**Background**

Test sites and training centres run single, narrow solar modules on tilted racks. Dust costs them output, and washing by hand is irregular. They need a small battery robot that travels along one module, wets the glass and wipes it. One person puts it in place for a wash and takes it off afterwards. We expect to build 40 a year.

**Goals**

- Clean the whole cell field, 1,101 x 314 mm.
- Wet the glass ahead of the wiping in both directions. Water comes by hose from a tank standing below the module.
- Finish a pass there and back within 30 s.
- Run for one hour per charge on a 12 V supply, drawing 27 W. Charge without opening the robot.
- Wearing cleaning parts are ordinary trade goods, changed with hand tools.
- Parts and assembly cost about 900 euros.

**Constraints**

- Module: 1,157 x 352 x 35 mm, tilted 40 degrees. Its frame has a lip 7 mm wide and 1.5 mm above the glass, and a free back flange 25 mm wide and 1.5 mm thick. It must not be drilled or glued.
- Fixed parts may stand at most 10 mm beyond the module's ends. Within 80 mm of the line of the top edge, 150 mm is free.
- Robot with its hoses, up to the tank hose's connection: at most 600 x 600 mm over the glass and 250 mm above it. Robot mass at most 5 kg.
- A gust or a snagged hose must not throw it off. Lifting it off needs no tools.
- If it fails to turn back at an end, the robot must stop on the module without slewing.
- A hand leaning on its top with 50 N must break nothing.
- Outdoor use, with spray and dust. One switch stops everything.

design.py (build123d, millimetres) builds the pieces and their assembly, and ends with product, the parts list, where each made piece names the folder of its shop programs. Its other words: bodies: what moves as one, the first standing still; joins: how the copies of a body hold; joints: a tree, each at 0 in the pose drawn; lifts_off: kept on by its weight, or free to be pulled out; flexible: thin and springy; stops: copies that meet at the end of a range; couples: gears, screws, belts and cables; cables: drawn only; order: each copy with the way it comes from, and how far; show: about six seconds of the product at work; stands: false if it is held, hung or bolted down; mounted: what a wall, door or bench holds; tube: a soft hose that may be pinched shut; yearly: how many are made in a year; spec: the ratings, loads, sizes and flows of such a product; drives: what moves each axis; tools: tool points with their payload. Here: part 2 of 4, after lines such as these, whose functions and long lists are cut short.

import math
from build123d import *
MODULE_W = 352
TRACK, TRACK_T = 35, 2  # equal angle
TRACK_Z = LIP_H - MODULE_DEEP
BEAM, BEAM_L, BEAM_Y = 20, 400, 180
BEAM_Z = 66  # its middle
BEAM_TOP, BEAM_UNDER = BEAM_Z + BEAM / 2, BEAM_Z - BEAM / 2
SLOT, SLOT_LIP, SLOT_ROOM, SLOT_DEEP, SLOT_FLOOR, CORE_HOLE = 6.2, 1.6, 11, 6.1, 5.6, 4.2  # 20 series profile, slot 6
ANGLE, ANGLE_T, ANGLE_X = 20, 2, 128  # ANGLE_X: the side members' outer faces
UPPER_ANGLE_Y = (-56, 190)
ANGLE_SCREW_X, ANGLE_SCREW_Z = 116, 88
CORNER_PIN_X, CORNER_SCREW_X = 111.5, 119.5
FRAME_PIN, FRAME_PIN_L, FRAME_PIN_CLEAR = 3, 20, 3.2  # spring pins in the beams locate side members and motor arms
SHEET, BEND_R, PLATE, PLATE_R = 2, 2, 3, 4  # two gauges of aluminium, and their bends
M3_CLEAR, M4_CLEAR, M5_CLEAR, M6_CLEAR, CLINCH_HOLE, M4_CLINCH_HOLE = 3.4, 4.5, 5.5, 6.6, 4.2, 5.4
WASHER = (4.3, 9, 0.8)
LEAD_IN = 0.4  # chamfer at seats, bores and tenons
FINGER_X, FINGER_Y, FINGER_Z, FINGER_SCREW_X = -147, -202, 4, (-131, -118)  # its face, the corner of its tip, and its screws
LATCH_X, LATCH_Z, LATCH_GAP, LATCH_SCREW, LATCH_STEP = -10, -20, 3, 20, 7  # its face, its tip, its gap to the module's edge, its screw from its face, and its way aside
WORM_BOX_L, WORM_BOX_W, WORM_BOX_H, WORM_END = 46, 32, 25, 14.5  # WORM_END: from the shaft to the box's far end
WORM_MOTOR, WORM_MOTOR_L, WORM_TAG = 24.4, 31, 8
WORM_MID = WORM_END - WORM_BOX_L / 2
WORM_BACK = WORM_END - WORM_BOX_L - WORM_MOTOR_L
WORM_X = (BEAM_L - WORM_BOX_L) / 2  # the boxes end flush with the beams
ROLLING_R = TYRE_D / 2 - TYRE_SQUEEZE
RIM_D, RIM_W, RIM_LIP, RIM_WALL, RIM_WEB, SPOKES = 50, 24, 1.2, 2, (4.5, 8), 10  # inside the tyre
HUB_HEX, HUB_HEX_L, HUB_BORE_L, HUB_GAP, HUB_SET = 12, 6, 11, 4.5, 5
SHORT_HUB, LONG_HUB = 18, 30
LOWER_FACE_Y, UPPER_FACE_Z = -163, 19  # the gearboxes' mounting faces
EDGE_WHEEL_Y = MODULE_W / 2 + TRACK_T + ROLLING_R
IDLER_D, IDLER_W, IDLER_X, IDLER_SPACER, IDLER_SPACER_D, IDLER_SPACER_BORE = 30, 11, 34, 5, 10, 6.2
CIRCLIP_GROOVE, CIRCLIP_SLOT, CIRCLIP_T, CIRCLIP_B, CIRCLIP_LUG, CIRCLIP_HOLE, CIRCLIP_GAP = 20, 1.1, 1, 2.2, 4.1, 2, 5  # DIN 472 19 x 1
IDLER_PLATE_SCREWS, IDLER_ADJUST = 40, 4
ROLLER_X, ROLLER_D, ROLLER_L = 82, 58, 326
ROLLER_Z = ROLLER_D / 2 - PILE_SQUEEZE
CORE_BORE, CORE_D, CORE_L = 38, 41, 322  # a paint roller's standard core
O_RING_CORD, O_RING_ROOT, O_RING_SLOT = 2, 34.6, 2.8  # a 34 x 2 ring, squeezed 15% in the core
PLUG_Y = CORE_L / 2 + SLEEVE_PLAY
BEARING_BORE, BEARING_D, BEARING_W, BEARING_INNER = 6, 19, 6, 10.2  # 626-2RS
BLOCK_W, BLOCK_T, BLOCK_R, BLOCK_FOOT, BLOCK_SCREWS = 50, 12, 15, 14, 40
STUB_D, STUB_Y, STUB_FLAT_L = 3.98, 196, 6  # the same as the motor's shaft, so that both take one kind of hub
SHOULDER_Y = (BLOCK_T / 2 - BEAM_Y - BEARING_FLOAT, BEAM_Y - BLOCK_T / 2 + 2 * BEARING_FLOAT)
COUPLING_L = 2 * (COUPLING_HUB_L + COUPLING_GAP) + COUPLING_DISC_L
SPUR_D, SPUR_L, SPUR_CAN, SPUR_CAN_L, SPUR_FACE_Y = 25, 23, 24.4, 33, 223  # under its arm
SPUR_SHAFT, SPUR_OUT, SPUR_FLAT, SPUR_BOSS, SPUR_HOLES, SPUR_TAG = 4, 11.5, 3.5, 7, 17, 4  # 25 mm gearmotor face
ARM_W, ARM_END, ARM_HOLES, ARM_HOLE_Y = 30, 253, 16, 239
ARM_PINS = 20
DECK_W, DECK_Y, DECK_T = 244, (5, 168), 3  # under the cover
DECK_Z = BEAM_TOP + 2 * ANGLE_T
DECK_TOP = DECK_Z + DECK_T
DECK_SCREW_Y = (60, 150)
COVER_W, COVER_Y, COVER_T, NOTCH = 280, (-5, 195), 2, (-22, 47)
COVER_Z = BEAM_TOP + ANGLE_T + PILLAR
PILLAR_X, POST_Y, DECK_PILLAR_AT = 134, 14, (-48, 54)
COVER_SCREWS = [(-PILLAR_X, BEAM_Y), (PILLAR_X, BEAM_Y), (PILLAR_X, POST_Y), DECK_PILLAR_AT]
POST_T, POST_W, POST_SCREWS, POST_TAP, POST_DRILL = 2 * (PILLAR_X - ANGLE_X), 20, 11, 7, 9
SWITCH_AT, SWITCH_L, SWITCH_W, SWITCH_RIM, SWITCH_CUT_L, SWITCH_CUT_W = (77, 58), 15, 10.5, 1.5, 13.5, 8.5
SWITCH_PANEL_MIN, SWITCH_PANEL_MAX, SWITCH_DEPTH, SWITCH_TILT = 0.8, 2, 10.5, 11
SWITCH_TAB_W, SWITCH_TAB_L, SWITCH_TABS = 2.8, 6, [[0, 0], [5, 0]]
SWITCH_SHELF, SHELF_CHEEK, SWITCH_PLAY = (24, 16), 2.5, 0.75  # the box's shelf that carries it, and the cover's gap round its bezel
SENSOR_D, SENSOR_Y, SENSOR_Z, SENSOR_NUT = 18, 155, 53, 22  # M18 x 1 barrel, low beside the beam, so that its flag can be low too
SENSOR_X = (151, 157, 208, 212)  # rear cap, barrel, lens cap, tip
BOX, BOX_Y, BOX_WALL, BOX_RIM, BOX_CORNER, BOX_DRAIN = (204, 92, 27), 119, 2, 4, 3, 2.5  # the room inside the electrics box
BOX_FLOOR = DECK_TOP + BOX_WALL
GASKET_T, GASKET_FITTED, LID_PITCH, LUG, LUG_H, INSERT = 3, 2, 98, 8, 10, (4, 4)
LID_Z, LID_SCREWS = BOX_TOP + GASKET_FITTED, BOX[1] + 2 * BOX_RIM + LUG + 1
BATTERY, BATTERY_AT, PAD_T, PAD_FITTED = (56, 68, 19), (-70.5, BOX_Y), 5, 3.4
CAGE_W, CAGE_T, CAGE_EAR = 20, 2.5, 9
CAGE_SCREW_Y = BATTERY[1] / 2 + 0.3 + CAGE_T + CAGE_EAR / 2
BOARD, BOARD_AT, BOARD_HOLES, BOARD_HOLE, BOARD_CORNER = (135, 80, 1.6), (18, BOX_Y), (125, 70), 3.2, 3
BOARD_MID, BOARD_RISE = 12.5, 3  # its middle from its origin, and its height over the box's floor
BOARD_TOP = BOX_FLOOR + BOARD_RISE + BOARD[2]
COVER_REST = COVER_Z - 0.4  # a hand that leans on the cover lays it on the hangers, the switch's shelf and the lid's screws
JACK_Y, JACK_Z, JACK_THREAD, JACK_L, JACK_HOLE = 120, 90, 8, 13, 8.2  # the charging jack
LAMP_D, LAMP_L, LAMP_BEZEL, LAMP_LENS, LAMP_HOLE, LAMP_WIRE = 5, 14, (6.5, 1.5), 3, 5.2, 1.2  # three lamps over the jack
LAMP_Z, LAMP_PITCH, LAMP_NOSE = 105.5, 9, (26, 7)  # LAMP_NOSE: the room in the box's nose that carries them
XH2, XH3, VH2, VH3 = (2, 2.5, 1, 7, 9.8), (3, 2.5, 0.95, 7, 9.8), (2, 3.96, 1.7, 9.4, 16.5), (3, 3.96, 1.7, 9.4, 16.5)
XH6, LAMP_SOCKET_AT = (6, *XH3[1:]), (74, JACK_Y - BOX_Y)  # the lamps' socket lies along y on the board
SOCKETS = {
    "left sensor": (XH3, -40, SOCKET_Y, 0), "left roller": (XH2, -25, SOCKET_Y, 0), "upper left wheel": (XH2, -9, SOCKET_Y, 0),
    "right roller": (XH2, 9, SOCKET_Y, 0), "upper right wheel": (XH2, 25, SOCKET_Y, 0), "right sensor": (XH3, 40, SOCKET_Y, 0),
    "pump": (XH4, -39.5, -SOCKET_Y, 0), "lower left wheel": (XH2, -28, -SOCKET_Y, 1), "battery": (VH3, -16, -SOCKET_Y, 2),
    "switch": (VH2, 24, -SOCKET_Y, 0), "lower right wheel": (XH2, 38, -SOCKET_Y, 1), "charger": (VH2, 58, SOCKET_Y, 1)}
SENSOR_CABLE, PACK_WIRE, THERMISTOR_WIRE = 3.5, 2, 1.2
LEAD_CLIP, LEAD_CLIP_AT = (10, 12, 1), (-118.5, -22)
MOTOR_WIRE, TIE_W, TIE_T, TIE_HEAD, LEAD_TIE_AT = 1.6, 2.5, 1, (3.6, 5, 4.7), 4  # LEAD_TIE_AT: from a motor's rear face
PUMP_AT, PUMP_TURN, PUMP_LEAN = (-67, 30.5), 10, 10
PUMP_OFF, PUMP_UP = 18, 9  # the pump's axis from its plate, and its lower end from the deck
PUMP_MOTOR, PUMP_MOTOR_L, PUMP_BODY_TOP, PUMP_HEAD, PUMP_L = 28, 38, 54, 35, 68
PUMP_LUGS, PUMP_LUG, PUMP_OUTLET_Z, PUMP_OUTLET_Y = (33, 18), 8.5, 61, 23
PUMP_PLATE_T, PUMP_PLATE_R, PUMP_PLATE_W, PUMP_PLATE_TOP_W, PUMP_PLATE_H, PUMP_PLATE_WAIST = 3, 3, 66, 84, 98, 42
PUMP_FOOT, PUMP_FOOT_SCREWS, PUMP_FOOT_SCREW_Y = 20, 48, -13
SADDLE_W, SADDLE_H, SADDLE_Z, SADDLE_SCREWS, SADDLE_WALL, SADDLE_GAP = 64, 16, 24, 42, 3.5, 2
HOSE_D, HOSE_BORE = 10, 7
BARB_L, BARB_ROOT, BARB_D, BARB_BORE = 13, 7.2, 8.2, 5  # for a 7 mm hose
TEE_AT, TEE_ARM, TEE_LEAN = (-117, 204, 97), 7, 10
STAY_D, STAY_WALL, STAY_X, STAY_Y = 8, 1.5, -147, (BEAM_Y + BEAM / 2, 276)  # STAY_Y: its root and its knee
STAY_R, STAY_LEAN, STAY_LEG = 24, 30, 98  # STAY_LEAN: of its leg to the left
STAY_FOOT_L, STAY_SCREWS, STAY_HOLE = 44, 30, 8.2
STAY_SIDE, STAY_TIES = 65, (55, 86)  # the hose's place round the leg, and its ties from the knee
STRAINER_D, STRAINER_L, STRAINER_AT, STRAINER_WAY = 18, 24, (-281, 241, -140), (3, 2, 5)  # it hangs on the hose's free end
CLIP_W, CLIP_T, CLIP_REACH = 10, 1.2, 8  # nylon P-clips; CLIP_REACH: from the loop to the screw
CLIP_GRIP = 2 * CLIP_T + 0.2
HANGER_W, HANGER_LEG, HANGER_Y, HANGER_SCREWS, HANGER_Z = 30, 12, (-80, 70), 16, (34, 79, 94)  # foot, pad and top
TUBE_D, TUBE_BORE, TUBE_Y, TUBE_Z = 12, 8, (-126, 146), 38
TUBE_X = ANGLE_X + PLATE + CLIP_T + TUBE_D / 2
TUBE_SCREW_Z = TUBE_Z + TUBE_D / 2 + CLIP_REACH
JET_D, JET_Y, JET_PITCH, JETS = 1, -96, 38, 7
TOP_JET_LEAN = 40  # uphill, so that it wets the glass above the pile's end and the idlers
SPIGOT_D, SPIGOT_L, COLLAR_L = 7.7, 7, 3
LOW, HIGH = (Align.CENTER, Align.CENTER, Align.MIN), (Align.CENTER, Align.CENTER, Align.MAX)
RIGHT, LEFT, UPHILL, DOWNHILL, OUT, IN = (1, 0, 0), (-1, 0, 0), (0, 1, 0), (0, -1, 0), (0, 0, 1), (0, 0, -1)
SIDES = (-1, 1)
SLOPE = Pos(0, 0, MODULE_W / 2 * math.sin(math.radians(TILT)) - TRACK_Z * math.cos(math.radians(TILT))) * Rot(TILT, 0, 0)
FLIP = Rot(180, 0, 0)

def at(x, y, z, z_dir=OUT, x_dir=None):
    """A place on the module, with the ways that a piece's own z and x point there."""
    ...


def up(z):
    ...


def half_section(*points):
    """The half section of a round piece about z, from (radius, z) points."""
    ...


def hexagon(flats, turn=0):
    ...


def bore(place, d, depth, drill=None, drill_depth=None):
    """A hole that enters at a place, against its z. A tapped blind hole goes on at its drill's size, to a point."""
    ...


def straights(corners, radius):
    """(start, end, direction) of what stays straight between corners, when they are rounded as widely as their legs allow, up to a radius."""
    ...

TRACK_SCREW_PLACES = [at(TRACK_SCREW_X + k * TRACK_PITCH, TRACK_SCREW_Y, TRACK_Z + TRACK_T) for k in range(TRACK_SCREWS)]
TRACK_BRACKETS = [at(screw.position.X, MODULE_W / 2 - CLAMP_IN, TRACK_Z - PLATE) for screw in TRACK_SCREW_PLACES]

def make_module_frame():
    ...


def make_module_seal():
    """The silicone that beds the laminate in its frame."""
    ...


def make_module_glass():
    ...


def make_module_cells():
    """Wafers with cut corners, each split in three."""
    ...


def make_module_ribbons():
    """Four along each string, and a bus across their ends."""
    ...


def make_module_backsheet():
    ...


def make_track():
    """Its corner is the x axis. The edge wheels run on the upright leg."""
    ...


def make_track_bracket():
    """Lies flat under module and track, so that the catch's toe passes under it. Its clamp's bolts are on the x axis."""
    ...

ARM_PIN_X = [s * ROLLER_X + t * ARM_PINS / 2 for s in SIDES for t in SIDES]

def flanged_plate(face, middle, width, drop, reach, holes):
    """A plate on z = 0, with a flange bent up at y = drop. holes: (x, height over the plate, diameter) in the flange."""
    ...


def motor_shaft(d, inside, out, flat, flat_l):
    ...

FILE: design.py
def make_roller_motor_shaft():
    return motor_shaft(SPUR_SHAFT, SPUR_L / 2, SPUR_OUT, SPUR_FLAT, 8)


def make_roller_motor_bracket():
    drop = BEAM_TOP - ROLLER_Z
    with BuildSketch() as face:
        Circle(ARM_W / 2)
        Rectangle(ARM_W, drop - SHEET - BEND_R, align=(Align.CENTER, Align.MIN))
        Circle(SPUR_BOSS / 2 + 0.15, mode=Mode.SUBTRACT)  # pilot for the gearbox's bush
        with GridLocations(SPUR_HOLES, 0, 2, 1):
            Circle(M3_CLEAR / 2, mode=Mode.SUBTRACT)
    holes = [(s * ARM_HOLES / 2, ARM_HOLE_Y - SPUR_FACE_Y + t * ARM_HOLES / 2, CLINCH_HOLE) for s in SIDES for t in SIDES]
    return flanged_plate(face.sketch, 0, ARM_W, drop, ARM_END - SPUR_FACE_Y, holes)


def make_motor_arm():
    """Carries a roller motor beyond the upper beam, whose slot is the x axis. Two pins hold it in line with its roller."""
    with BuildPart() as arm:
        with BuildSketch():
            with Locations((0, -BEAM / 2)):
                RectangleRounded(ARM_W, ARM_END - BEAM_Y + BEAM / 2, 2, align=(Align.CENTER, Align.MIN))
            Circle(M4_CLEAR / 2, mode=Mode.SUBTRACT)
            with GridLocations(ARM_PINS, 0, 2, 1):
                Circle(FRAME_PIN_CLEAR / 2, mode=Mode.SUBTRACT)
            with Locations((0, ARM_HOLE_Y - BEAM_Y)), GridLocations(ARM_HOLES, ARM_HOLES, 2, 2):
                Circle(M3_CLEAR / 2, mode=Mode.SUBTRACT)
        extrude(amount=PLATE)
    return arm.part


# ================================================================ deck, cover and electrics
PUMP_BASE = Pos(*PUMP_AT, DECK_TOP) * Rot(0, 0, PUMP_TURN)
PUMP_LEANING = PUMP_BASE * Rot(-PUMP_LEAN, 0, 0)
PUMP = PUMP_LEANING * Pos(0, -PUMP_OFF, PUMP_UP)
PUMP_FOOT_PLACES = [PUMP_BASE * Pos(s * PUMP_FOOT_SCREWS / 2, PUMP_FOOT_SCREW_Y) for s in SIDES]
DECK_SCREWS = [(s * ANGLE_SCREW_X, y) for s in SIDES for y in DECK_SCREW_Y]
BOARD_SCREWS = [(BOARD_AT[0] + BOARD_MID + s * BOARD_HOLES[0] / 2, BOARD_AT[1] + t * BOARD_HOLES[1] / 2) for s in SIDES for t in SIDES]
CAGE_SCREWS = [(BATTERY_AT[0], BATTERY_AT[1] + s * CAGE_SCREW_Y) for s in SIDES]
LUGS = [at(k * LID_PITCH, BOX_Y + s * LID_SCREWS / 2, LID_Z) for k in (-1, 0, 1) for s in SIDES]
LAMPS = [at(ANGLE_X, JACK_Y + k * LAMP_PITCH, LAMP_Z, RIGHT) for k in (-1, 0, 1)]


def make_deck():
    with BuildPart() as deck:
        with BuildSketch():
            with Locations((0, sum(DECK_Y) / 2)):
                RectangleRounded(DECK_W, DECK_Y[1] - DECK_Y[0], 2)
            with Locations(*DECK_SCREWS, *BOARD_SCREWS, *CAGE_SCREWS, DECK_PILLAR_AT, *[(p.position.X, p.position.Y) for p in PUMP_FOOT_PLACES]):
                Circle(M3_CLEAR / 2, mode=Mode.SUBTRACT)
            with Locations((DECK_W / 2, JACK_Y)):  # passes the charging jack's nut
                RectangleRounded(2 * JACK_L, 20, 3, mode=Mode.SUBTRACT)
        extrude(amount=DECK_T)
    return deck.part


def box_plan(grow):
    with BuildSketch() as plan:
        RectangleRounded(BOX[0] + 2 * grow, BOX[1] + 2 * grow, BOX_CORNER + grow)
    return plan.sketch


def lead_size(name):
    """Diameter and count of the wires that pass the box's rim to a socket."""
    return (SENSOR_CABLE, 1) if SOCKETS[name][0] is XH3 else (MOTOR_WIRE, 2)


def make_electrics_box():
    """Shuts board and pack in; its floor is z = 0. The leads lie in notches of the rim, under the gasket, and its lower wall has two weep holes.
    A shelf on that wall carries the switch, and a hollow nose at the right carries the lamps out over the side member."""
    high, lid, home = BOX[2], BOX[2] + GASKET_FITTED, Pos(0, -BOX_Y, -BOX_FLOOR)
    nose, shelf = Plane(home * LAMPS[1]), Plane(home * at(*SWITCH_AT, COVER_REST))
    wall, front, back, top = -(BOX[1] + BOX_WALL) / 2, *(shelf.origin.Y + s * SWITCH_SHELF[1] / 2 for s in SIDES), shelf.origin.Z
    with BuildPart() as box:
        extrude(up(-BOX_WALL) * box_plan(BOX_WALL), BOX_WALL + high)
        extrude(up(high) * box_plan(BOX_RIM), -(SENSOR_CABLE + BOX_WALL))
        with BuildSketch(Plane.XY.offset(high)):
            with GridLocations(LID_PITCH, 0, 3, 1):
                SlotCenterToCenter(LID_SCREWS, LUG, rotation=90)
        extrude(amount=GASKET_FITTED - LUG_H)
        with BuildSketch(nose):
            RectangleRounded(LAMP_NOSE[0] + 2 * BOX_WALL, LAMP_NOSE[1] + 2 * BOX_WALL, 2 * BOX_WALL)
        extrude(amount=BOX[0] / 2 - ANGLE_X)
        with BuildSketch(nose.offset(-BOX_RIM)):
            RectangleRounded(*LAMP_NOSE, BOX_WALL)
        extrude(amount=BOX[0] / 2 - ANGLE_X, mode=Mode.SUBTRACT)
        with Locations(*[home * lamp for lamp in LAMPS]):
            Hole(LAMP_HOLE / 2, BOX_RIM)
        with BuildSketch(*[Plane.YZ.offset(SWITCH_AT[0] + s * (SWITCH_SHELF[0] - SHELF_CHEEK) / 2) for s in SIDES]):
            Polygon((wall, 0), (wall, high), (back, high), (back, top), (front, top), (front, top - SWITCH_DEPTH), align=None)
        extrude(amount=SHELF_CHEEK / 2, both=True)
        with BuildSketch(shelf):
            Rectangle(*SWITCH_SHELF)
            Rectangle(SWITCH_CUT_L + 0.2, SWITCH_CUT_W, mode=Mode.SUBTRACT)  # the rocker switch's cut-out
        extrude(amount=-SWITCH_PANEL_MAX)
        extrude(box_plan(0), high, mode=Mode.SUBTRACT)
        with Locations(up(lid)), GridLocations(LID_PITCH, LID_SCREWS, 3, 2):  # the lid is screwed down on these
            Cylinder(LUG / 2, GASKET_FITTED, align=HIGH)
            Cylinder(INSERT[0] / 2, INSERT[1] + 2, align=HIGH, mode=Mode.SUBTRACT)
        with BuildSketch():  # the board's bosses, and a ledge under each row of sockets
            with Locations((BOARD_AT[0] + BOARD_MID, 0)):
                with GridLocations(*BOARD_HOLES, 2, 2):
                    Circle(4)
                with GridLocations(0, BOARD[1] - 3, 1, 2):
                    Rectangle(BOARD_HOLES[0], 3)
                with Locations((BOARD[0] / 2 - 1.5, 0)):
                    Rectangle(3, LAMP_NOSE[0])
        extrude(amount=BOARD_RISE)
        with Locations(*[(x, y - BOX_Y) for x, y in BOARD_SCREWS + CAGE_SCREWS]):
            Hole(M3_CLEAR / 2)
        for name, (_, x, y, _) in SOCKETS.items():
            if name != "battery":
                d, count = lead_size(name)
                with BuildSketch(Plane(at(BOARD_AT[0] + x, math.copysign(BOX[1] / 2, y), high, UPHILL))):
                    RectangleRounded(count * d + 0.2, 2 * d + 0.2, d / 2)
                extrude(amount=BOX_RIM, both=True, mode=Mode.SUBTRACT)
        with Locations(*[at(s * (BOX[0] / 2 - 2 * BOX_CORNER), -BOX[1] / 2, BOX_DRAIN / 2 + 0.3, UPHILL) for s in SIDES]):
            Cylinder(BOX_DRAIN / 2, BOX_WALL, align=HIGH, mode=Mode.SUBTRACT)
    return box.part


def make_lid_gasket():
    with BuildPart() as gasket:
        extrude(box_plan(BOX_RIM), GASKET_T)
        extrude(box_plan(0), GASKET_T, mode=Mode.SUBTRACT)
    return gasket.part


def make_box_lid():
    with BuildPart() as lid:
        with BuildSketch():
            add(box_plan(BOX_RIM))
            with GridLocations(LID_PITCH, 0, 3, 1):
                SlotCenterToCenter(LID_SCREWS, LUG + 1, rotation=90)
            with GridLocations(LID_PITCH, LID_SCREWS, 3, 2):
                Circle(M3_CLEAR / 2, mode=Mode.SUBTRACT)
        extrude(amount=SHEET)
    return lid.part


def make_cover():
    """Nothing is wired to it. With its four screws out, it is lifted 4 over the switch and slides out to the right under both hoses."""
    x, (low, high) = COVER_W / 2, COVER_Y
    with BuildPart() as cover:
        with BuildSketch() as outline:
            Polygon((NOTCH[0], low), (x, low), (x, high), (-x, high), (-x, NOTCH[1]), NOTCH, align=None)
            fillet(outline.vertices(), 1)
            with Locations(*COVER_SCREWS):
                Circle(M3_CLEAR / 2, mode=Mode.SUBTRACT)
            with Locations(SWITCH_AT):
                RectangleRounded(SWITCH_L + 2 * SWITCH_PLAY, SWITCH_W + 2 * SWITCH_PLAY, 1, mode=Mode.SUBTRACT)
        extrude(amount=COVER_T)
    return cover.part


def post_holes():
    return [at(0, 0, 0)] + [at(-POST_T / 2, s * POST_SCREWS / 2, ANGLE_SCREW_Z - COVER_Z, LEFT) for s in SIDES]


def make_cover_post():
    """Carries the cover's lower right corner outside the side member; its top is z = 0."""
    with BuildPart() as post:
        Box(POST_T, POST_W, COVER_Z - DECK_Z, align=HIGH)
        for place in post_holes():
            add(bore(place, 3, POST_TAP, 2.5, POST_DRILL), mode=Mode.SUBTRACT)
    return post.part


def make_switch_housing():
    with BuildPart() as housing:
        with Locations((0, 0, SWITCH_RIM / 2)):
            Box(SWITCH_L, SWITCH_W, SWITCH_RIM)
        fillet(housing.edges().filter_by(Axis.Z), 1)
        chamfer(housing.faces().sort_by(Axis.Z)[-1].edges(), 0.5)
        with Locations((0, 0, -SWITCH_DEPTH / 2)):
            Box(SWITCH_CUT_L - 0.3, SWITCH_CUT_W - 0.3, SWITCH_DEPTH)
        with BuildSketch(Plane.XZ):  # snap wedges at both ends; their slopes take every panel thickness
            end = SWITCH_CUT_L / 2 - 0.2
            Polygon((end, -SWITCH_PANEL_MIN), (end + 0.75, -SWITCH_PANEL_MAX - 0.4), (end, -SWITCH_DEPTH * 0.65), align=None)
            mirror(about=Plane.YZ)
        extrude(amount=SWITCH_CUT_W * 0.22, both=True)
        with Locations((0, 0, -2.5 - SWITCH_L / 10)):  # well for the rocker
            Box(SWITCH_CUT_L - 2.3, SWITCH_CUT_W - 1.7, SWITCH_L, align=(Align.CENTER, Align.CENTER, Align.MIN), mode=Mode.SUBTRACT)
        with Locations(Location((0, 0, SWITCH_RIM / 2), (90, 0, 0))):
            Cylinder(0.65, SWITCH_CUT_W - 0.8, mode=Mode.SUBTRACT)  # the rocker's pivots snap in here
        with Locations(*[(x, y, -SWITCH_DEPTH - SWITCH_TAB_L / 2) for x, y in SWITCH_TABS]):
            Box(0.8, SWITCH_TAB_W, SWITCH_TAB_L)
        with Locations(*[Location((x, y, -SWITCH_DEPTH - SWITCH_TAB_L * 0.6), (0, 90, 0)) for x, y in SWITCH_TABS]):
            Cylinder(SWITCH_TAB_W / 7, 2, mode=Mode.SUBTRACT)
    return housing.part


def make_switch_rocker():
    r, slope = SWITCH_CUT_L / 2 - 1.3, math.tan(math.radians(SWITCH_TILT))
    top = SWITCH_RIM / 2 + 0.3  # height of the V's bottom above the pivot
    with BuildPart() as level:
        with BuildSketch(Plane.XZ):
            Circle(r)
            Polygon((0, top), (r, top + r * slope), (r, -2), (-r, -2), (-r, top + r * slope), align=None, mode=Mode.INTERSECT)
        extrude(amount=SWITCH_CUT_W / 2 - 1, both=True)
        with Locations(Location((0, 0, 0), (90, 0, 0))):
            Cylinder(0.6, SWITCH_CUT_W - 0.9)
        with BuildSketch(Plane(Location((0.55 * r, 0, top + 0.55 * r * slope), (0, -SWITCH_TILT, 0)))):
            Rectangle(r * 0.4, 0.6)  # I: on
        extrude(amount=-0.2, mode=Mode.SUBTRACT)
        with BuildSketch(Plane(Location((-0.55 * r, 0, top + 0.55 * r * slope), (0, SWITCH_TILT, 0)))):
            Circle(r * 0.2)  # O: off
            Circle(r * 0.2 - 0.5, mode=Mode.SUBTRACT)
        extrude(amount=-0.2, mode=Mode.SUBTRACT)
    with BuildPart() as rocker:
        with Locations(Location((0, 0, SWITCH_RIM / 2), (0, -SWITCH_TILT, 0))):
            add(level.part)
    return rocker.part


def make_sensor_holder():
    """Closes the upper beam's end, by one screw in its core; the sensor is aimed about that screw."""
    eye = Vector(SENSOR_Y - BEAM_Y, SENSOR_Z - BEAM_Z)
    ring, root = SENSOR_D / 2 + 3.5, BEAM / 2
    turn = math.acos((root - ring) / eye.length)
    a, b = (eye.normalized().rotate(Axis.Z, math.degrees(s * turn)) for s in SIDES)
    with BuildPart() as holder:
        with BuildSketch():
            with BuildLine():
                Line(a * root, eye + a * ring)
                ThreePointArc(eye + a * ring, eye + eye.normalized() * ring, eye + b * ring)
                Line(eye + b * ring, b * root)
                ThreePointArc(b * root, eye.normalized() * -root, a * root)
            make_face()
            Circle(M5_CLEAR / 2, mode=Mode.SUBTRACT)
            with Locations(eye):
                Circle(SENSOR_D / 2 + 0.25, mode=Mode.SUBTRACT)
        extrude(amount=SHEET)
    return holder.part


def make_sensor_barrel():
    with BuildPart() as barrel:
        Cylinder(SENSOR_D / 2, SENSOR_X[2] - SENSOR_X[1], align=LOW)
    return barrel.part


def make_sensor_rear_cap():
    with BuildPart() as cap:
        Cylinder(SENSOR_D / 2 - 0.2, SENSOR_X[1] - SENSOR_X[0], align=HIGH)
        fillet(cap.faces().sort_by(Axis.Z)[0].edges(), 1)
    return cap.part


def make_sensor_lens_cap():
    length = SENSOR_X[3] - SENSOR_X[2]
    with BuildPart() as cap:
        Cylinder(SENSOR_D / 2 - 0.7, length, align=LOW)
        chamfer(cap.faces().sort_by(Axis.Z)[-1].edges(), 0.5)
        with Locations(up(length)), GridLocations(7, 0, 2, 1):
            Cylinder(2.8, 0.8, align=HIGH, mode=Mode.SUBTRACT)  # windows of emitter and receiver
    return cap.part


def make_jack():
    """Panel socket 5.5 x 2.1 with an M8 x 1 thread; the panel's face is z = 0."""
    with BuildPart() as jack:
        revolve(half_section((0, -JACK_L), (3.25, -JACK_L), (3.25, -JACK_THREAD), (JACK_THREAD / 2, -JACK_THREAD), (JACK_THREAD / 2, 0), (5, 0), (5, 2),
                             (2.9, 2), (2.9, -8), (1, -8), (1, 0), (0, 0)), Axis.Z)
    return jack.part


def make_jack_cap():
    """Plugs the jack's mouth, which is z = 0."""
    with BuildPart() as cap:
        revolve(half_section((0, -1), (1.1, -1), (1.1, -5), (2.6, -5), (2.95, -4.5), (2.95, 0), (5.5, 0), (5.5, 2), (0, 2)), Axis.Z)
    return cap.part


def make_lamp():
    """LED in a holder for a 5 mm hole; the panel's face is z = 0."""
    with BuildPart() as lamp:
        Cylinder(LAMP_D / 2, LAMP_L, align=HIGH)
        Cylinder(LAMP_BEZEL[0] / 2, LAMP_BEZEL[1], align=LOW)
        ends = lamp.edges().group_by(Axis.Z)
        chamfer(ends[0] + ends[-1], LEAD_IN)
        with Locations(up(LAMP_BEZEL[1])):
            Sphere(LAMP_LENS / 2)
    return lamp.part


def strap_plan(r, other, apart):
    """Round a circle at the origin, and a smaller one on the +x side."""
    turn = math.degrees(math.acos((r - other) / apart))
    a, b = (Vector(1, 0).rotate(Axis.Z, s * turn) for s in SIDES)
    with BuildSketch() as plan:
        with BuildLine():
            Line(a * r, a * other + (apart, 0))
            ThreePointArc(a * other + (apart, 0), (apart + other, 0), b * other + (apart, 0))
            Line(b * other + (apart, 0), b * r)
            ThreePointArc(b * r, (-r, 0), a * r)
        make_face()
    return plan.sketch


def cable_tie(r, other, apart, head_at):
    with BuildPart() as tie:
        extrude(strap_plan(r + TIE_T, other + TIE_T, apart), TIE_W / 2, both=True)
        with PolarLocations(r + TIE_HEAD[0] / 2, 1, head_at):
            Box(*TIE_HEAD)
        extrude(strap_plan(r, other, apart), TIE_HEAD[2], both=True, mode=Mode.SUBTRACT)
    return tie.part


def make_lead_tie():
    """Round a motor's can and the two wires that lie on it; it takes their pull off the solder tags."""
    return cable_tie(WORM_MOTOR / 2, MOTOR_WIRE, WORM_MOTOR / 2 + 0.5, 135)


def make_lead_clip():
    """Sticks on the left side member; a pair of wires runs through it along y."""
    wide, long, base = LEAD_CLIP
    with BuildPart() as clip:
        with BuildSketch():
            RectangleRounded(wide, long, 2)
        extrude(amount=base)
        with BuildSketch(Plane.XZ) as bridge:
            Rectangle(2 * MOTOR_WIRE + 3.4, base + MOTOR_WIRE + 1.6, align=(Align.CENTER, Align.MIN))
            fillet(bridge.vertices().group_by(Axis.Y)[-1], 1.5)
            Rectangle(2 * MOTOR_WIRE + 1, base + MOTOR_WIRE + 0.6, align=(Align.CENTER, Align.MIN), mode=Mode.SUBTRACT)
        extrude(amount=long / 4, both=True)
    return clip.part


def make_battery():
    with BuildPart() as pack:
        Box(*BATTERY, align=LOW)
        fillet(pack.edges().filter_by(Axis.Y), 8)
    return pack.part


def make_battery_pad():
    with BuildPart() as pad:
        with BuildSketch():
            RectangleRounded(BATTERY[0] - 12, BATTERY[1] - 8, 3)
        extrude(amount=PAD_T)
    return pad.part


def make_battery_cage():
    """Two crossed straps that hold the pack on four sides and press it into its pad."""
    x, y, high = BATTERY[0] + 0.6, BATTERY[1] + 0.6, PAD_FITTED + BATTERY[2]
    with BuildPart() as cage:
        Box(CAGE_W, y + 2 * CAGE_T, high + CAGE_T, align=LOW)
        with Locations(up(high + CAGE_T)):
            Box(x + 2 * CAGE_T, CAGE_W, 16, align=HIGH)
        with BuildSketch():
            RectangleRounded(CAGE_W, 2 * CAGE_SCREW_Y + CAGE_EAR, 3)
        extrude(amount=PLATE)
        Box(x, y, high, align=LOW, mode=Mode.SUBTRACT)
        with GridLocations(0, 2 * CAGE_SCREW_Y, 1, 2):
            Hole(M3_CLEAR / 2)
    return cage.part


def poles(kind):
    return [(k - (kind[0] - 1) / 2) * kind[1] for k in range(kind[0])]


def make_board():
    with BuildPart() as board:
        with BuildSketch():
            with Locations((BOARD_MID, 0)):
                RectangleRounded(*BOARD[:2], BOARD_CORNER)
                with GridLocations(*BOARD_HOLES, 2, 2):
                    Circle(BOARD_HOLE / 2, mode=Mode.SUBTRACT)
            for kind, x, y, _ in SOCKETS.values():
                with Locations(*[(x + u, y) for u in poles(kind)]):
                    Circle(kind[2] / 2, mode=Mode.SUBTRACT)
            with Locations(LAMP_SOCKET_AT), GridLocations(0, XH6[1], 1, XH6[0]):
                Circle(XH6[2] / 2, mode=Mode.SUBTRACT)
        extrude(amount=BOARD[2])
    return board.part


def plug_plan(kind, play):
    """A plug's section; the two ribs key it."""
    long, wide = kind[0] * kind[1] + 0.7, 1.6 * kind[1]
    with BuildSketch() as plan:
        Rectangle(long + play, wide + play)
        with Locations(*[(s * (long / 2 - 1.2), -wide / 2) for s in SIDES]):
            Rectangle(0.8 + play, 2 + 3 * play)
    return plan.sketch


def socket(kind):
    """Housing and pins in one body"""
    with BuildPart() as part:
        Box(kind[0] * kind[1] + 2.4, 1.6 * kind[1] + 1.75, kind[3], align=LOW)
        extrude(up(2) * plug_plan(kind, -0.04), kind[3], mode=Mode.SUBTRACT)
        with Locations(*[(x, 0, 0) for x in poles(kind)]):
            Cylinder(kind[2] / 2 - 0.1, 3.4, align=HIGH)
    return part.part


def plug(kind):
    with BuildPart() as part:
        extrude(up(2) * plug_plan(kind, 0), kind[4] - 2)
        with Locations(up(kind[4])):
            Box(kind[0] * kind[1] + 2.3, 1.6 * kind[1] + 1.7, 1, align=HIGH)  # grip
    return part.part


# ================================================================ water
def barb_points(z):
    """(radius, z) of a hose barb whose shoulder is at z."""
    root, crest = BARB_ROOT / 2, BARB_D / 2
    return [(root, z), (root, z + BARB_L - 7), (crest, z + BARB_L - 7), (root, z + BARB_L - 3.5), (crest, z + BARB_L - 3.5), (root - 0.3, z + BARB_L)]


def barb(stem):
    """A barb on a stem that starts at the origin."""
    with BuildPart() as part:
        revolve(half_section((0, 0), (HOSE_D / 2 - 0.5, 0), (HOSE_D / 2 - 0.5, stem), *barb_points(stem), (0, stem + BARB_L)), Axis.Z)
    return part.part

def make_pump_plate():
    """The foot lies on z = 0; the plate is bent up from it and leans back over the cover's edge."""
    bend, t = 90 - PUMP_LEAN, PUMP_PLATE_T
    setback = PUMP_PLATE_R * math.tan(math.radians(bend / 2))
    line, start = t * math.tan(math.radians(PUMP_LEAN)) - setback, t / math.cos(math.radians(PUMP_LEAN)) + setback
    narrow, wide = PUMP_PLATE_W / 2, PUMP_PLATE_TOP_W / 2
    with BuildPart() as plate:
        with BuildSketch() as foot:
            with Locations((0, line)):
                Rectangle(PUMP_PLATE_W, PUMP_FOOT + line, align=(Align.CENTER, Align.MAX))
            fillet(foot.vertices().group_by(Axis.Y)[0], 3)
            with Locations(*[(s * PUMP_FOOT_SCREWS / 2, PUMP_FOOT_SCREW_Y) for s in SIDES]):
                Circle(M3_CLEAR / 2, mode=Mode.SUBTRACT)
        extrude(amount=t)
        with BuildSketch(Plane.XZ.offset(-line)):
            Rectangle(PUMP_PLATE_W, t, align=(Align.CENTER, Align.MIN))
        revolve(axis=Axis((0, line, t + PUMP_PLATE_R), RIGHT), revolution_arc=bend)
        with BuildSketch(Plane(Rot(90 - PUMP_LEAN, 0, 0))) as back:
            Polygon((-narrow, start), (narrow, start), (narrow, PUMP_PLATE_WAIST), (wide, PUMP_PLATE_H), (-wide, PUMP_PLATE_H), (-narrow, PUMP_PLATE_WAIST), align=None)
            fillet(back.vertices().group_by(Axis.Y)[-1], 1.5)
            with Locations((0, PUMP_UP + PUMP_OUTLET_Z)):
                Circle(HOSE_D / 2 + 1, mode=Mode.SUBTRACT)
            with Locations(*[(s * SADDLE_SCREWS / 2, SADDLE_Z) for s in SIDES]):
                Circle(M3_CLEAR / 2, mode=Mode.SUBTRACT)
        extrude(amount=-t)
    return plate.part


def make_pump_clamp():
    """A collar round the pump's motor, slit on the left: the left bolt draws it shut, and both hold it on the plate."""
    with BuildPart() as clamp:
        with BuildSketch() as plan:
            Circle(PUMP_MOTOR / 2 + SADDLE_WALL - 1)
            with Locations((0, PUMP_OFF)):
                Rectangle(SADDLE_W, PUMP_OFF + SADDLE_GAP / 2 + SADDLE_WALL, align=(Align.CENTER, Align.MAX))
            fillet([v for v in plan.vertices() if abs(v.X) > 1], 1.5)
            Circle(PUMP_MOTOR / 2, mode=Mode.SUBTRACT)
            Rectangle(SADDLE_W, SADDLE_GAP, align=(Align.MAX, Align.CENTER), mode=Mode.SUBTRACT)
        extrude(amount=SADDLE_H / 2, both=True)
        with Locations(*[at(s * SADDLE_SCREWS / 2, 0, 0, UPHILL) for s in SIDES]):
            Hole(M3_CLEAR / 2)
    return clamp.part


def make_pump_motor():
    with BuildPart() as motor:
        Cylinder(PUMP_MOTOR / 2, PUMP_MOTOR_L, align=LOW)
        fillet(motor.faces().sort_by(Axis.Z)[0].edges(), 1.5)
        Cylinder(4.5, 2.4, align=HIGH)  # the rear bearing
        with GridLocations(0, 18, 1, 2):
            Box(2.8, 0.5, 4, align=HIGH)  # solder tags
        with Locations(up(3)):
            Cylinder(1.2, PUMP_MOTOR_L, align=LOW, mode=Mode.SUBTRACT)
    return motor.part


def make_pump_rotor():
    """The motor's shaft with the eccentric that works the diaphragm's cups."""
    with BuildPart() as rotor:
        with Locations(up(3)):
            Cylinder(1.15, PUMP_MOTOR_L, align=LOW)
        with Locations((1.5, 0, PUMP_MOTOR_L + 1)):
            Cylinder(5, 7, align=LOW)
    return rotor.part


def pump_plan(d):
    with BuildSketch() as plan:
        Circle(d / 2)
        with GridLocations(*PUMP_LUGS, 2, 2):
            Circle(PUMP_LUG / 2)
    return plan.sketch


def make_pump_housing():
    with BuildPart() as housing:
        with Locations(up(PUMP_MOTOR_L)):
            Cylinder(PUMP_MOTOR / 2 + 2, PUMP_BODY_TOP - PUMP_MOTOR_L, align=LOW)
        extrude(up(PUMP_BODY_TOP) * pump_plan(PUMP_HEAD), -6)
        with Locations(up(PUMP_MOTOR_L)):
            Cylinder(PUMP_MOTOR / 2 - 2, 11, align=LOW, mode=Mode.SUBTRACT)  # crank chamber
    return housing.part


def make_pump_head():
    outlet = at(0, 0, PUMP_OUTLET_Z, UPHILL)
    with BuildPart() as head:
        extrude(up(PUMP_BODY_TOP) * pump_plan(PUMP_HEAD), PUMP_L - PUMP_BODY_TOP - 2)
        with Locations(up(PUMP_L - 2)):
            Cone(PUMP_HEAD / 2 - 3, 8, 2, align=LOW)
            with GridLocations(*PUMP_LUGS, 2, 2):
                Cylinder(2.4, 2.5, align=HIGH, mode=Mode.SUBTRACT)  # its screws' heads lie here
        add(up(PUMP_L) * barb(2))
        add(outlet * barb(PUMP_OUTLET_Y))
        with Locations(up(PUMP_OUTLET_Z)):
            Cylinder(PUMP_MOTOR / 2 - 2, 7, mode=Mode.SUBTRACT)  # valve chamber
        with Locations(up(PUMP_OUTLET_Z), outlet):
            Cylinder(BARB_BORE / 2, PUMP_L, align=LOW, mode=Mode.SUBTRACT)
    return head.part


def make_pump_screw():
    with BuildPart() as head:
        Cylinder(2, 1.6, align=LOW)
        fillet(head.faces().sort_by(Axis.Z)[-1].edges(), 0.8)
        with Locations(up(1.6)):
            Box(2.4, 0.5, 0.9, align=HIGH, mode=Mode.SUBTRACT)
            Box(0.5, 2.4, 0.9, align=HIGH, mode=Mode.SUBTRACT)
    return head.part


TEE_PORTS = [at(0, 0, 0, way) for way in (OUT, IN, RIGHT)]


def make_tee():
    with BuildPart() as tee:
        Box(HOSE_D, HOSE_D, HOSE_D)
        for port in TEE_PORTS:
            add(port * barb(TEE_ARM))
        Hole(BARB_BORE / 2)
        with Locations(TEE_PORTS[2]):
            Cylinder(BARB_BORE / 2 - 0.1, TEE_ARM + BARB_L, align=LOW, mode=Mode.SUBTRACT)
    return tee.part


def make_strainer():
    """The hose from the tank goes on its free barb. The tank stands below the jets, so that nothing siphons when the pump stops."""
    with BuildPart() as strainer:
        with Locations(up(-2)):
            Cylinder(STRAINER_D / 2, STRAINER_L, align=HIGH)
        fillet(strainer.edges().filter_by(GeomType.CIRCLE), 4)
        add(up(-2) * barb(2))
        add(up(-2 - STRAINER_L) * FLIP * barb(2))
        Hole(BARB_BORE / 2)
        with Locations(up(-2 - STRAINER_L / 2)):
            Cylinder(STRAINER_D / 2 - 2.5, STRAINER_L - 8, mode=Mode.SUBTRACT)
    return strainer.part


STAY_KNEE = up(STAY_Y[1] - STAY_Y[0]) * Rot(0, 90, 0)  # its z points along the leg


def make_hose_stay():
    """A tube, welded into its foot. It carries the supply hose round the edge wheel and takes the pull of the tank's hose.
    It ends higher than the edge tyres, so on a bench the robot stands on its lower wheels and its catch plate."""
    with BuildPart() as stay:
        with BuildLine() as path:
            FilletPolyline((0, 0, 0), STAY_KNEE.position, (STAY_KNEE * up(STAY_LEG)).position, radius=STAY_R)
        with BuildSketch():
            Circle(STAY_D / 2)
            Circle(STAY_D / 2 - STAY_WALL, mode=Mode.SUBTRACT)
        sweep(path=path.line)
    return stay.part


def make_stay_foot():
    """Two screws along the upper beam's slot hold it, so that the stay can't turn."""
    with BuildPart() as foot:
        with BuildSketch():
            RectangleRounded(STAY_FOOT_L, BEAM, 5)
            Circle(STAY_HOLE / 2, mode=Mode.SUBTRACT)
            with GridLocations(STAY_SCREWS, 0, 2, 1):
                Circle(M4_CLEAR / 2, mode=Mode.SUBTRACT)
        extrude(amount=PLATE)
    return foot.part


def make_stay_tie():
    return cable_tie(HOSE_D / 2, STAY_D / 2, (HOSE_D + STAY_D) / 2, 225)


def jets():
    """Each jet's place on the tube's axis; its z points the way that the water goes."""
    return [Pos(0, JET_Y + k * JET_PITCH) * Rot(180 + TOP_JET_LEAN * (k == JETS - 1), 0, 0) for k in range(JETS)]


def make_spray_tube():
    with BuildPart() as tube:
        with BuildSketch(Plane.XZ.offset(-TUBE_Y[1])):
            Circle(TUBE_D / 2)
            Circle(TUBE_BORE / 2, mode=Mode.SUBTRACT)
        extrude(amount=TUBE_Y[1] - TUBE_Y[0])
        with Locations(*jets()):
            Cylinder(JET_D / 2, TUBE_D, align=LOW, mode=Mode.SUBTRACT)
    return tube.part


def spigot_points():
    r = SPIGOT_D / 2
    return [(r - 0.5, -SPIGOT_L), (r, 0.5 - SPIGOT_L), (r, 0), (TUBE_D / 2, 0), (TUBE_D / 2, COLLAR_L - 0.5), (TUBE_D / 2 - 0.5, COLLAR_L)]


def make_tube_plug():
    with BuildPart() as part:
        revolve(half_section((0, -SPIGOT_L), *spigot_points(), (0, COLLAR_L)), Axis.Z)
    return part.part


def make_tube_inlet():
    """One bead holds the hose; the tie lies behind it."""
    root, crest, tip = BARB_ROOT / 2 + 0.2, BARB_D / 2, COLLAR_L + BARB_L
    with BuildPart() as inlet:
        revolve(half_section((BARB_BORE / 2, -SPIGOT_L), *spigot_points(), (root - 0.2, COLLAR_L), (root - 0.2, tip - 6.5), (crest, tip - 5),
                             (crest, tip - 4), (root - 0.5, tip), (BARB_BORE / 2, tip)), Axis.Z)
    return inlet.part


def hanger(top):
    """Its pad is the nut plate of the side member's screws; its leg carries a spray tube's clip."""
    (foot, pad, _), x = HANGER_Z, HANGER_W / 2
    with BuildPart() as part:
        with BuildSketch() as outline:
            Polygon((-x, top), (-x, pad), (x - HANGER_LEG, pad), (x - HANGER_LEG, foot), (x, foot), (x, top), align=None)
            fillet(outline.vertices(), 2)
            with Locations((x - HANGER_LEG / 2, TUBE_SCREW_Z)):
                Circle(M4_CLEAR / 2, mode=Mode.SUBTRACT)
            with Locations(*[(s * HANGER_SCREWS / 2, ANGLE_SCREW_Z) for s in SIDES]):
                Circle(1.5, mode=Mode.SUBTRACT)
        extrude(amount=PLATE)
    return part.part


def make_lower_hanger():
    return hanger(HANGER_Z[2])


def make_upper_hanger():
    return hanger(COVER_REST)


def p_clip(d):
    """The lower leg lies on z = 0 with its screw at the origin; what it holds runs along y, on the -x side."""
    r, b, x = (d + CLIP_T) / 2, 1 + CLIP_T / 2, -d / 2 - CLIP_REACH
    loop, upper = r + CLIP_T / 2, CLIP_GRIP - CLIP_T / 2
    fall = math.degrees(math.asin((loop - upper - b) / (r + b)))
    knee = x + (r + b) * math.cos(math.radians(fall))
    with BuildPart() as band:
        with BuildLine(Plane.XZ) as path:
            Line((5, CLIP_T / 2), (x, CLIP_T / 2))
            CenterArc((x, loop), r, -90, -270 - fall)
            CenterArc((knee, upper + b), b, 180 - fall, 90 + fall)
            Line((knee, upper), (5, upper))
        with BuildSketch(Plane((5, 0, CLIP_T / 2), UPHILL, LEFT)):
            Rectangle(CLIP_W, CLIP_T)
        sweep(path=path.line)
        Hole(2.2)
        fillet(band.edges().filter_by(Axis.Z).group_by(Axis.X)[-1], 0.4 * CLIP_W)
    return band.part


def make_hose_tie():
    r = HOSE_D / 2
    with BuildPart() as tie:
        Cylinder(r + TIE_T, TIE_W)
        with Locations((r + TIE_HEAD[0] / 2, 0)):
            Box(*TIE_HEAD)
        Hole(r)
    return tie.part


# Where the hoses start and end; each place's z points along the hose.
PUMP_INLET = PUMP * up(PUMP_L + 2)
PUMP_OUTLET = PUMP * at(0, PUMP_OUTLET_Y, PUMP_OUTLET_Z, UPHILL)
TEE = Pos(TEE_AT) * Rot(0, TEE_LEAN, 0)
TEE_TOP, TEE_BOTTOM, TEE_BRANCH = (TEE * port * up(TEE_ARM) for port in TEE_PORTS)
TUBE_INLETS = [at(s * TUBE_X, TUBE_Y[1] + COLLAR_L, TUBE_Z, UPHILL, IN) for s in SIDES]
STAY = at(STAY_X, STAY_Y[0], BEAM_Z, UPHILL, Vector(IN).rotate(Axis.Y, STAY_LEAN))


def beside_stay(along):
    """The place of the hose where it lies against the stay's leg; its z points to the knee, and its x at the stay."""
    return STAY * STAY_KNEE * Rot(0, 0, STAY_SIDE) * Pos((HOSE_D + STAY_D) / 2, 0, along) * Rot(0, 180, 0)


STRAINER = Location(Plane(STRAINER_AT, z_dir=STRAINER_WAY))
# Where the hoses' clips are screwed
BEAM_CLIPS = [at(-157.5, BEAM_Y, BEAM_TOP, OUT, LEFT), Pos(-152.5, -BEAM_Y, BEAM_TOP) * Rot(0, 0, 196), Pos(134.5, -BEAM_Y, BEAM_TOP) * Rot(0, 0, 160),
              at(0, BEAM_Y + BEAM / 2, BEAM_Z, UPHILL, IN)]
HANGER_CLIP = at(ANGLE_X, HANGER_Y[1] + (HANGER_W - HANGER_LEG) / 2, TUBE_SCREW_Z, LEFT, IN)


def ahead(place, length):
    return (place * up(length)).position


def through(clip, before, after):
    """A straight run through a hose clip, between two corners that lie so far along the clip's y."""
    ends = [math.copysign(CLIP_W / 2, y) for y in (before, after)]
    return [(clip * Pos(-HOSE_D / 2 - CLIP_REACH, y, HOSE_D / 2 + CLIP_T)).position for y in (before, *ends, after)]


def hose(start, first, corners, last, end):
    """Straight on its two barbs, whose tips lie `first` and `last` before a corner. No bend is tighter than three diameters."""
    runs = straights([start.position, ahead(start, BARB_L), ahead(start, BARB_L + first), *corners, ahead(end, BARB_L + last), ahead(end, BARB_L), end.position], 400)
    with BuildPart() as part:
        with BuildLine() as path:
            begin = start.position
            for (_, stop, way), (onward, _, _) in zip(runs, runs[1:]):
                if (onward - stop).length > 0.1:
                    Line(begin, stop)
                    TangentArc(stop, onward, tangent=way)
                    begin = onward
            Line(begin, end.position)
        with BuildSketch(Plane(start)):
            Circle(HOSE_D / 2)
            Circle(HOSE_BORE / 2, mode=Mode.SUBTRACT)
        sweep(path=path.line)
    return part.part


def make_supply_hose():
    """From its free end, which bends aside on a bench, up the stay, down the left side, round the lower beam, up under the right side member and over the cover to the pump."""
    knee, foot = STAY_TIES
    return hose(STRAINER, 20, [
        *[beside_stay(along).position for along in (STAY_LEG + 35, foot + 2, knee - 2, knee - 10)],
        (-148, 278, 84), *through(BEAM_CLIPS[0], -20, 30), (-147, 20, 82), (-144, -113, 82), *through(BEAM_CLIPS[1], -14, 20),
        (-87, -217, 77), (0, -235, 75), (85, -221, 77), *through(BEAM_CLIPS[2], 21, -15),
        (139, -110, 72), (118, -80, 64), (118, 20, 64), *through(HANGER_CLIP, 20, -20),
        (115, 160, 46), (115, 216, 46), (121, 214, 119), (66, 186, 145), (4, 83, 191), (-38, 34, 218)], 15, PUMP_INLET)


def make_outlet_hose():
    return hose(PUMP_OUTLET, 6, [(-103, 136, 154)], 28, TEE_TOP)


def make_left_feed_hose():
    return hose(TEE_BOTTOM, 6, [], 40, TUBE_INLETS[0])


def make_right_feed_hose():
    return hose(TEE_BRANCH, 20, [*through(BEAM_CLIPS[3], 25, -25), (62, 199, 88), (118, 200, 90)], 38, TUBE_INLETS[1])


# ================================================================ standard parts
# Head diameter, head height and key
CAP = {3: (5.5, 3, 2.5), 6: (10, 6, 5)}
BUTTON = {3: (5.7, 1.65, 2), 4: (7.6, 2.2, 2.5), 5: (9.5, 2.75, 3)}
PAN = {4.2: (8, 3.5, 3)}
SET_SCREW_L = 5
LOCK_NUT = {3: (5.5, 2.4, 4), 4: (7, 3.2, 5), 5: (8, 4.7, 6.2), 6: (10, 5.2, 7)}  # across flats, hexagon's height, whole height
CLINCH = {3: (6.3, 1.5, CLINCH_HOLE), 4: (7.9, 2, M4_CLINCH_HOLE)}  # body, its height, and shank
T_NUT_L, T_NUT_W, T_NUT_H, T_NUT_RIB, T_NUT_END = 11.5, 9.5, 3.7, 0.8, 4


def screw(heads, d, length):
    head, high, key = heads[d]
    r, tip = d / 2, 0.12 * d
    with BuildPart() as part:
        with BuildSketch(Plane.XZ):
            with BuildLine():
                Polyline((0, high), (0, -length), (r - tip, -length), (r, tip - length), (r, 0), (head / 2, 0), (head / 2, 0.15 * high))
                if heads is CAP:
                    Polyline((head / 2, 0.15 * high), (head / 2, 0.9 * high), (0.45 * head, high), (0, high))
                else:
                    RadiusArc((head / 2, 0.15 * high), (0.22 * head, high), -0.55 * head)
                    Line((0.22 * head, high), (0, high))
            make_face()
        revolve(axis=Axis.Z)
        extrude(up(high) * hexagon(key), -0.6 * high, mode=Mode.SUBTRACT)
    return part.part


def set_screw(d):
    with BuildPart() as part:
        Cylinder(d / 2, SET_SCREW_L, align=HIGH)
        chamfer(part.edges().group_by(Axis.Z)[0], 0.12 * d)
        extrude(hexagon(d / 2), -2, mode=Mode.SUBTRACT)
    return part.part


def nut(d, flats, high, collar=0):
    with BuildPart() as part:
        Cylinder(0.59 * flats, high, align=LOW)
        chamfer(part.edges().filter_by(GeomType.CIRCLE), min(0.08 * flats, 1))
        extrude(hexagon(flats), high, mode=Mode.INTERSECT)
        if collar:
            Cylinder(0.46 * flats, collar, align=LOW)
        Hole(d / 2)
    return part.part


def ring(bore_d, d, high):
    with BuildPart() as part:
        Cylinder(d / 2, high, align=LOW)
        Hole(bore_d / 2)
    return part.part


def clinch(d):
    body, high, shank = CLINCH[d]
    with BuildPart() as part:
        Cylinder(body / 2, high, align=LOW)
        Cylinder(shank / 2, 0.9, align=HIGH)
        Hole(d / 2)
    return part.part


def make_insert():
    """Heat-set, with its face on z = 0."""
    with BuildPart() as part:
        Cylinder(INSERT[0] / 2, INSERT[1], align=HIGH)
        Hole(1.5)
    return part.part


def slot_nut(d):
    """Its shoulders bear under the slot's lips, on z = 0; the slot runs along x. A sprung ball on the slot's floor keeps it where it is put."""
    half = [(SLOT / 2 - 0.2, T_NUT_RIB), (SLOT / 2 - 0.2, 0), (T_NUT_W / 2, 0), (T_NUT_W / 2, -T_NUT_H / 2), ((T_NUT_W - T_NUT_H) / 2, -T_NUT_H)]
    with BuildPart() as part:
        with BuildSketch(Plane.YZ.offset(-T_NUT_END)):
            Polygon(*[(-y, z) for y, z in half], *half[::-1], align=None)
        extrude(amount=T_NUT_L)
        with Locations((T_NUT_L - T_NUT_END - 2, 0, SLOT_LIP - SLOT_DEEP + 1)):
            Sphere(1)
        Hole(d / 2)
    return part.part


def pillar(length, depth, stud=0):
    """M3 hexagon standoff, tapped from its top, and from its foot unless it has a stud there."""
    with BuildPart() as part:
        Cylinder(3.25, length, align=LOW)
        chamfer(part.edges().filter_by(GeomType.CIRCLE), 0.44)
        extrude(hexagon(5.5, 30), length, mode=Mode.INTERSECT)
        with Locations(up(length)):
            Cylinder(1.5, depth, align=HIGH, mode=Mode.SUBTRACT)
        if stud:
            Cylinder(1.5, stud, align=HIGH)
        else:
            Cylinder(1.5, depth, align=LOW, mode=Mode.SUBTRACT)
    return part.part


def make_inner_ring():
    r = BEARING_BORE / 2
    with BuildPart() as part:
        revolve(half_section((r + 0.3, 0), (BEARING_INNER / 2, 0), (BEARING_INNER / 2, BEARING_W), (r + 0.3, BEARING_W), (r, BEARING_W - 0.3), (r, 0.3)), Axis.Z)
    return part.part


def make_outer_ring():
    """Ring, balls and seals in one body"""
    with BuildPart() as part:
        Cylinder(BEARING_D / 2, BEARING_W, align=LOW)
        chamfer(part.edges().filter_by(GeomType.CIRCLE), 0.3)
        Hole(BEARING_INNER / 2 + 0.05)
    return part.part


def make_o_ring():
    with BuildPart() as part:
        Torus((O_RING_ROOT + CORE_BORE) / 4, O_RING_CORD / 2)
    return part.part


def make_circlip():
    outer = CIRCLIP_GROOVE / 2
    reach, across = outer - CIRCLIP_LUG + CIRCLIP_HOLE, CIRCLIP_GAP / 2 + CIRCLIP_HOLE  # a plier hole from the middle of the ring, and of the gap
    turn = math.asin(across / reach)
    with BuildPart() as part:
        with BuildSketch() as flat:
            Circle(outer + CIRCLIP_B)
            with Locations((0, -0.2 * CIRCLIP_B)):
                Circle(outer - 0.8 * CIRCLIP_B, mode=Mode.SUBTRACT)  # off centre: the ring thins toward its lugs
            with Locations(Rot(0, 0, math.degrees(turn)) * Pos(-CIRCLIP_GAP / 4, -outer)):
                Rectangle(2 * CIRCLIP_HOLE + CIRCLIP_GAP / 2, 2 * CIRCLIP_LUG)
            mirror(about=Plane.YZ)
            Circle(outer, mode=Mode.INTERSECT)
            Rectangle(CIRCLIP_GAP, 2 * outer, align=(Align.CENTER, Align.MAX), mode=Mode.SUBTRACT)
            fillet(flat.vertices(), 0.2 * CIRCLIP_B)
            with Locations(*[(s * across, -reach * math.cos(turn)) for s in SIDES]):
                Circle(CIRCLIP_HOLE / 2, mode=Mode.SUBTRACT)
        extrude(amount=CIRCLIP_T)
    return part.part


def spring_pin(d, length):
    with BuildPart() as pin:
        Cylinder(d / 2, length)
        chamfer(pin.edges().filter_by(GeomType.CIRCLE), 0.1 * d)
        Hole(0.3 * d)
        with Locations((0, -d / 2)):
            Box(0.12 * d, d, length, mode=Mode.SUBTRACT)
    return pin.part


# ================================================================ places
LOWER_WORMS = [at(s * WORM_X - WORM_MID, LOWER_FACE_Y, ROLLING_R, UPHILL, RIGHT) for s in SIDES]
UPPER_WORMS = [at(s * WORM_X + WORM_MID, EDGE_WHEEL_Y, UPPER_FACE_Z, IN, LEFT) for s in SIDES]
WORMS = LOWER_WORMS + UPPER_WORMS
WHEELS = [w * up(HUB_GAP + length - RIM_WEB[0]) for w, length in zip(WORMS, 2 * [SHORT_HUB] + 2 * [LONG_HUB])]
IDLER_FACE_Y = BEAM_Y - BEAM / 2 - PLATE
IDLERS = [at(s * IDLER_X, IDLER_FACE_Y - IDLER_SPACER, IDLER_D / 2, DOWNHILL) for s in SIDES]
ROLLERS = [at(s * ROLLER_X, 0, ROLLER_Z, UPHILL, LEFT) for s in SIDES]
BLOCKS = [at(s * ROLLER_X, t * (BEAM_Y - BLOCK_T / 2), ROLLER_Z, (0, -t, 0), (t, 0, 0)) for s in SIDES for t in SIDES]
BEARINGS = [r * up(y) for r in ROLLERS for y in (SHOULDER_Y[0] - BEARING_W, SHOULDER_Y[1])] + IDLERS
SPURS = [at(s * ROLLER_X, SPUR_FACE_Y, ROLLER_Z, DOWNHILL, LEFT) for s in SIDES]
PLUG_PLACES = [r * end * up(-PLUG_Y) for r in ROLLERS for end in (Location(), FLIP)]
COUPLING_HUBS = [r * up(STUB_Y) * half for r in ROLLERS for half in (Location(), up(COUPLING_L) * FLIP * Rot(0, 0, 90))]
# The motors' rear faces: z points along the can, and x to the side where its wires lie
MOTOR_BACKS = [w * at(WORM_BACK, 0, -WORM_BOX_H / 2, RIGHT, IN) for w in WORMS] + [m * at(0, 0, -SPUR_L - SPUR_CAN_L, OUT, DOWNHILL) for m in SPURS]
ARM_SCREWS = [at(s * ROLLER_X + u * ARM_HOLES / 2, ARM_HOLE_Y + v * ARM_HOLES / 2, BEAM_TOP) for s in SIDES for u in SIDES for v in SIDES]
SENSORS = [at(0, SENSOR_Y, SENSOR_Z, way) for way in (LEFT, RIGHT)]
LOWER_HANGERS, UPPER_HANGERS = ([at(ANGLE_X if s > 0 else -ANGLE_X - PLATE, y, 0, RIGHT) for s in SIDES] for y in HANGER_Y)
TUBE_CLIPS = [at(s * (ANGLE_X + PLATE), y + (HANGER_W - HANGER_LEG) / 2, TUBE_SCREW_Z, (s, 0, 0), OUT) for s in SIDES for y in HANGER_Y]
SADDLE = PUMP_LEANING * Pos(0, -PUMP_OFF, SADDLE_Z)
SADDLE_BOLTS = [SADDLE * at(s * SADDLE_SCREWS / 2, -SADDLE_GAP / 2 - SADDLE_WALL, 0, DOWNHILL) for s in SIDES]
PUMP_BOLTS = [p * up(PUMP_PLATE_T) for p in PUMP_FOOT_PLACES]
BOX_BOLTS = [at(x, y, BOARD_TOP) for x, y in BOARD_SCREWS] + [at(x, y, BOX_FLOOR + PLATE) for x, y in CAGE_SCREWS]
SWITCH = at(*SWITCH_AT, COVER_REST)
LAMP_SOCKET = Pos(*BOARD_AT) * at(*LAMP_SOCKET_AT, BOARD_TOP, OUT, UPHILL)
JACK = at(ANGLE_X - ANGLE_T, JACK_Y, JACK_Z, RIGHT)
HOSE_ENDS = [STRAINER, PUMP_INLET, PUMP_OUTLET, TEE_TOP * Rot(0, 0, 180), TEE_BOTTOM * Rot(0, 0, 180), TEE_BRANCH * Rot(0, 0, 90), *TUBE_INLETS]
STAY_FOOT = at(STAY_X, STAY_Y[0], BEAM_Z, UPHILL)
# Slot nuts: each place lies on a beam's face, its x along the slot toward the nut's ball
LOWER_CORNERS, UPPER_CORNERS = ([at(s * CORNER_SCREW_X, t * BEAM_Y, BEAM_TOP, OUT, (s, 0, 0)) for s in SIDES] for t in SIDES)
ARM_SLOTS = [at(s * ROLLER_X, BEAM_Y, BEAM_TOP) for s in SIDES]
IDLER_SLOTS = [at(s * IDLER_PLATE_SCREWS / 2, BEAM_Y - BEAM / 2, BEAM_Z, DOWNHILL) for s in SIDES]
FINGER_SLOTS = [at(x, -BEAM_Y, BEAM_UNDER, IN, LEFT) for x in FINGER_SCREW_X]
LATCH_SLOTS = [at(LATCH_X + LATCH_SCREW, -BEAM_Y, BEAM_UNDER, IN, LEFT)]
STAY_SLOTS = [STAY_FOOT * Pos(s * STAY_SCREWS / 2, 0) for s in SIDES]
CLIP_SLOTS = [at(*clip.position, way) for clip, way in zip(BEAM_CLIPS, (OUT, OUT, OUT, UPHILL))]
LOWER_SLOTS = LOWER_CORNERS + FINGER_SLOTS + LATCH_SLOTS + CLIP_SLOTS[1:3]
UPPER_SLOTS = UPPER_CORNERS + ARM_SLOTS + IDLER_SLOTS + STAY_SLOTS + CLIP_SLOTS[::3]
PILLARS = [at(s * PILLAR_X, BEAM_Y, BEAM_TOP, OUT, (s, 0, 0)) for s in SIDES]
# The frame pins' tops are flush with what they locate
FRAME_PINS = ([at(s * CORNER_PIN_X, t * BEAM_Y, BEAM_TOP + n * ANGLE_T) for t, n in zip(SIDES, (1, 2)) for s in SIDES]
              + [at(x, BEAM_Y, BEAM_TOP + PLATE) for x in ARM_PIN_X])


def sockets(kind):
    return [at(BOARD_AT[0] + x, BOARD_AT[1] + y, BOARD_TOP) for k, x, y, _ in SOCKETS.values() if k is kind]


def copies(piece, places, offset=Location()):
    return [SLOPE * place * offset * piece for place in places]


if __name__ == "__main__":
    HOME, ON_MOTOR, ON_FLAT = [Location()], up(SHEET) * FLIP, Rot(0, 90, 0)
    m3x6, m3x8, m4x8, m4x10 = screw(BUTTON, 3, 6), screw(BUTTON, 3, 8), screw(BUTTON, 4, 8), screw(BUTTON, 4, 10)
    m3_nut, m4_nut, washer, clinch_nut = nut(3, *LOCK_NUT[3]), nut(4, *LOCK_NUT[4]), ring(*WASHER), clinch(3)
    m3x20 = screw(CAP, 3, 20)
    splice = [at(s * (ANGLE_X - ANGLE_T * (1 + (y > UPPER_ANGLE_Y[0]))), y + t * HANGER_SCREWS / 2, ANGLE_SCREW_Z, (-s, 0, 0)) for y in HANGER_Y for s in SIDES for t in SIDES]
    assembly = Compound(children=[
        *copies(make_module_frame(), HOME),  # Module frame
        *copies(make_module_seal(), HOME),  # Module seal
        *copies(make_module_glass(), HOME),  # Module glass
        *copies(make_module_ribbons(), HOME),  # Module ribbons
        *copies(make_module_cells(), HOME),  # Module cells
        *copies(make_module_backsheet(), HOME),  # Module backsheet
        *copies(make_track(), [at(0, MODULE_W / 2, TRACK_Z)]),  # Track
        *copies(make_track_bracket(), TRACK_BRACKETS),  # Track bracket
        *copies(clinch(4), TRACK_SCREW_PLACES, up(-TRACK_T - PLATE) * FLIP),  # Track nut
        *copies(m4x8, TRACK_SCREW_PLACES),  # Track screw
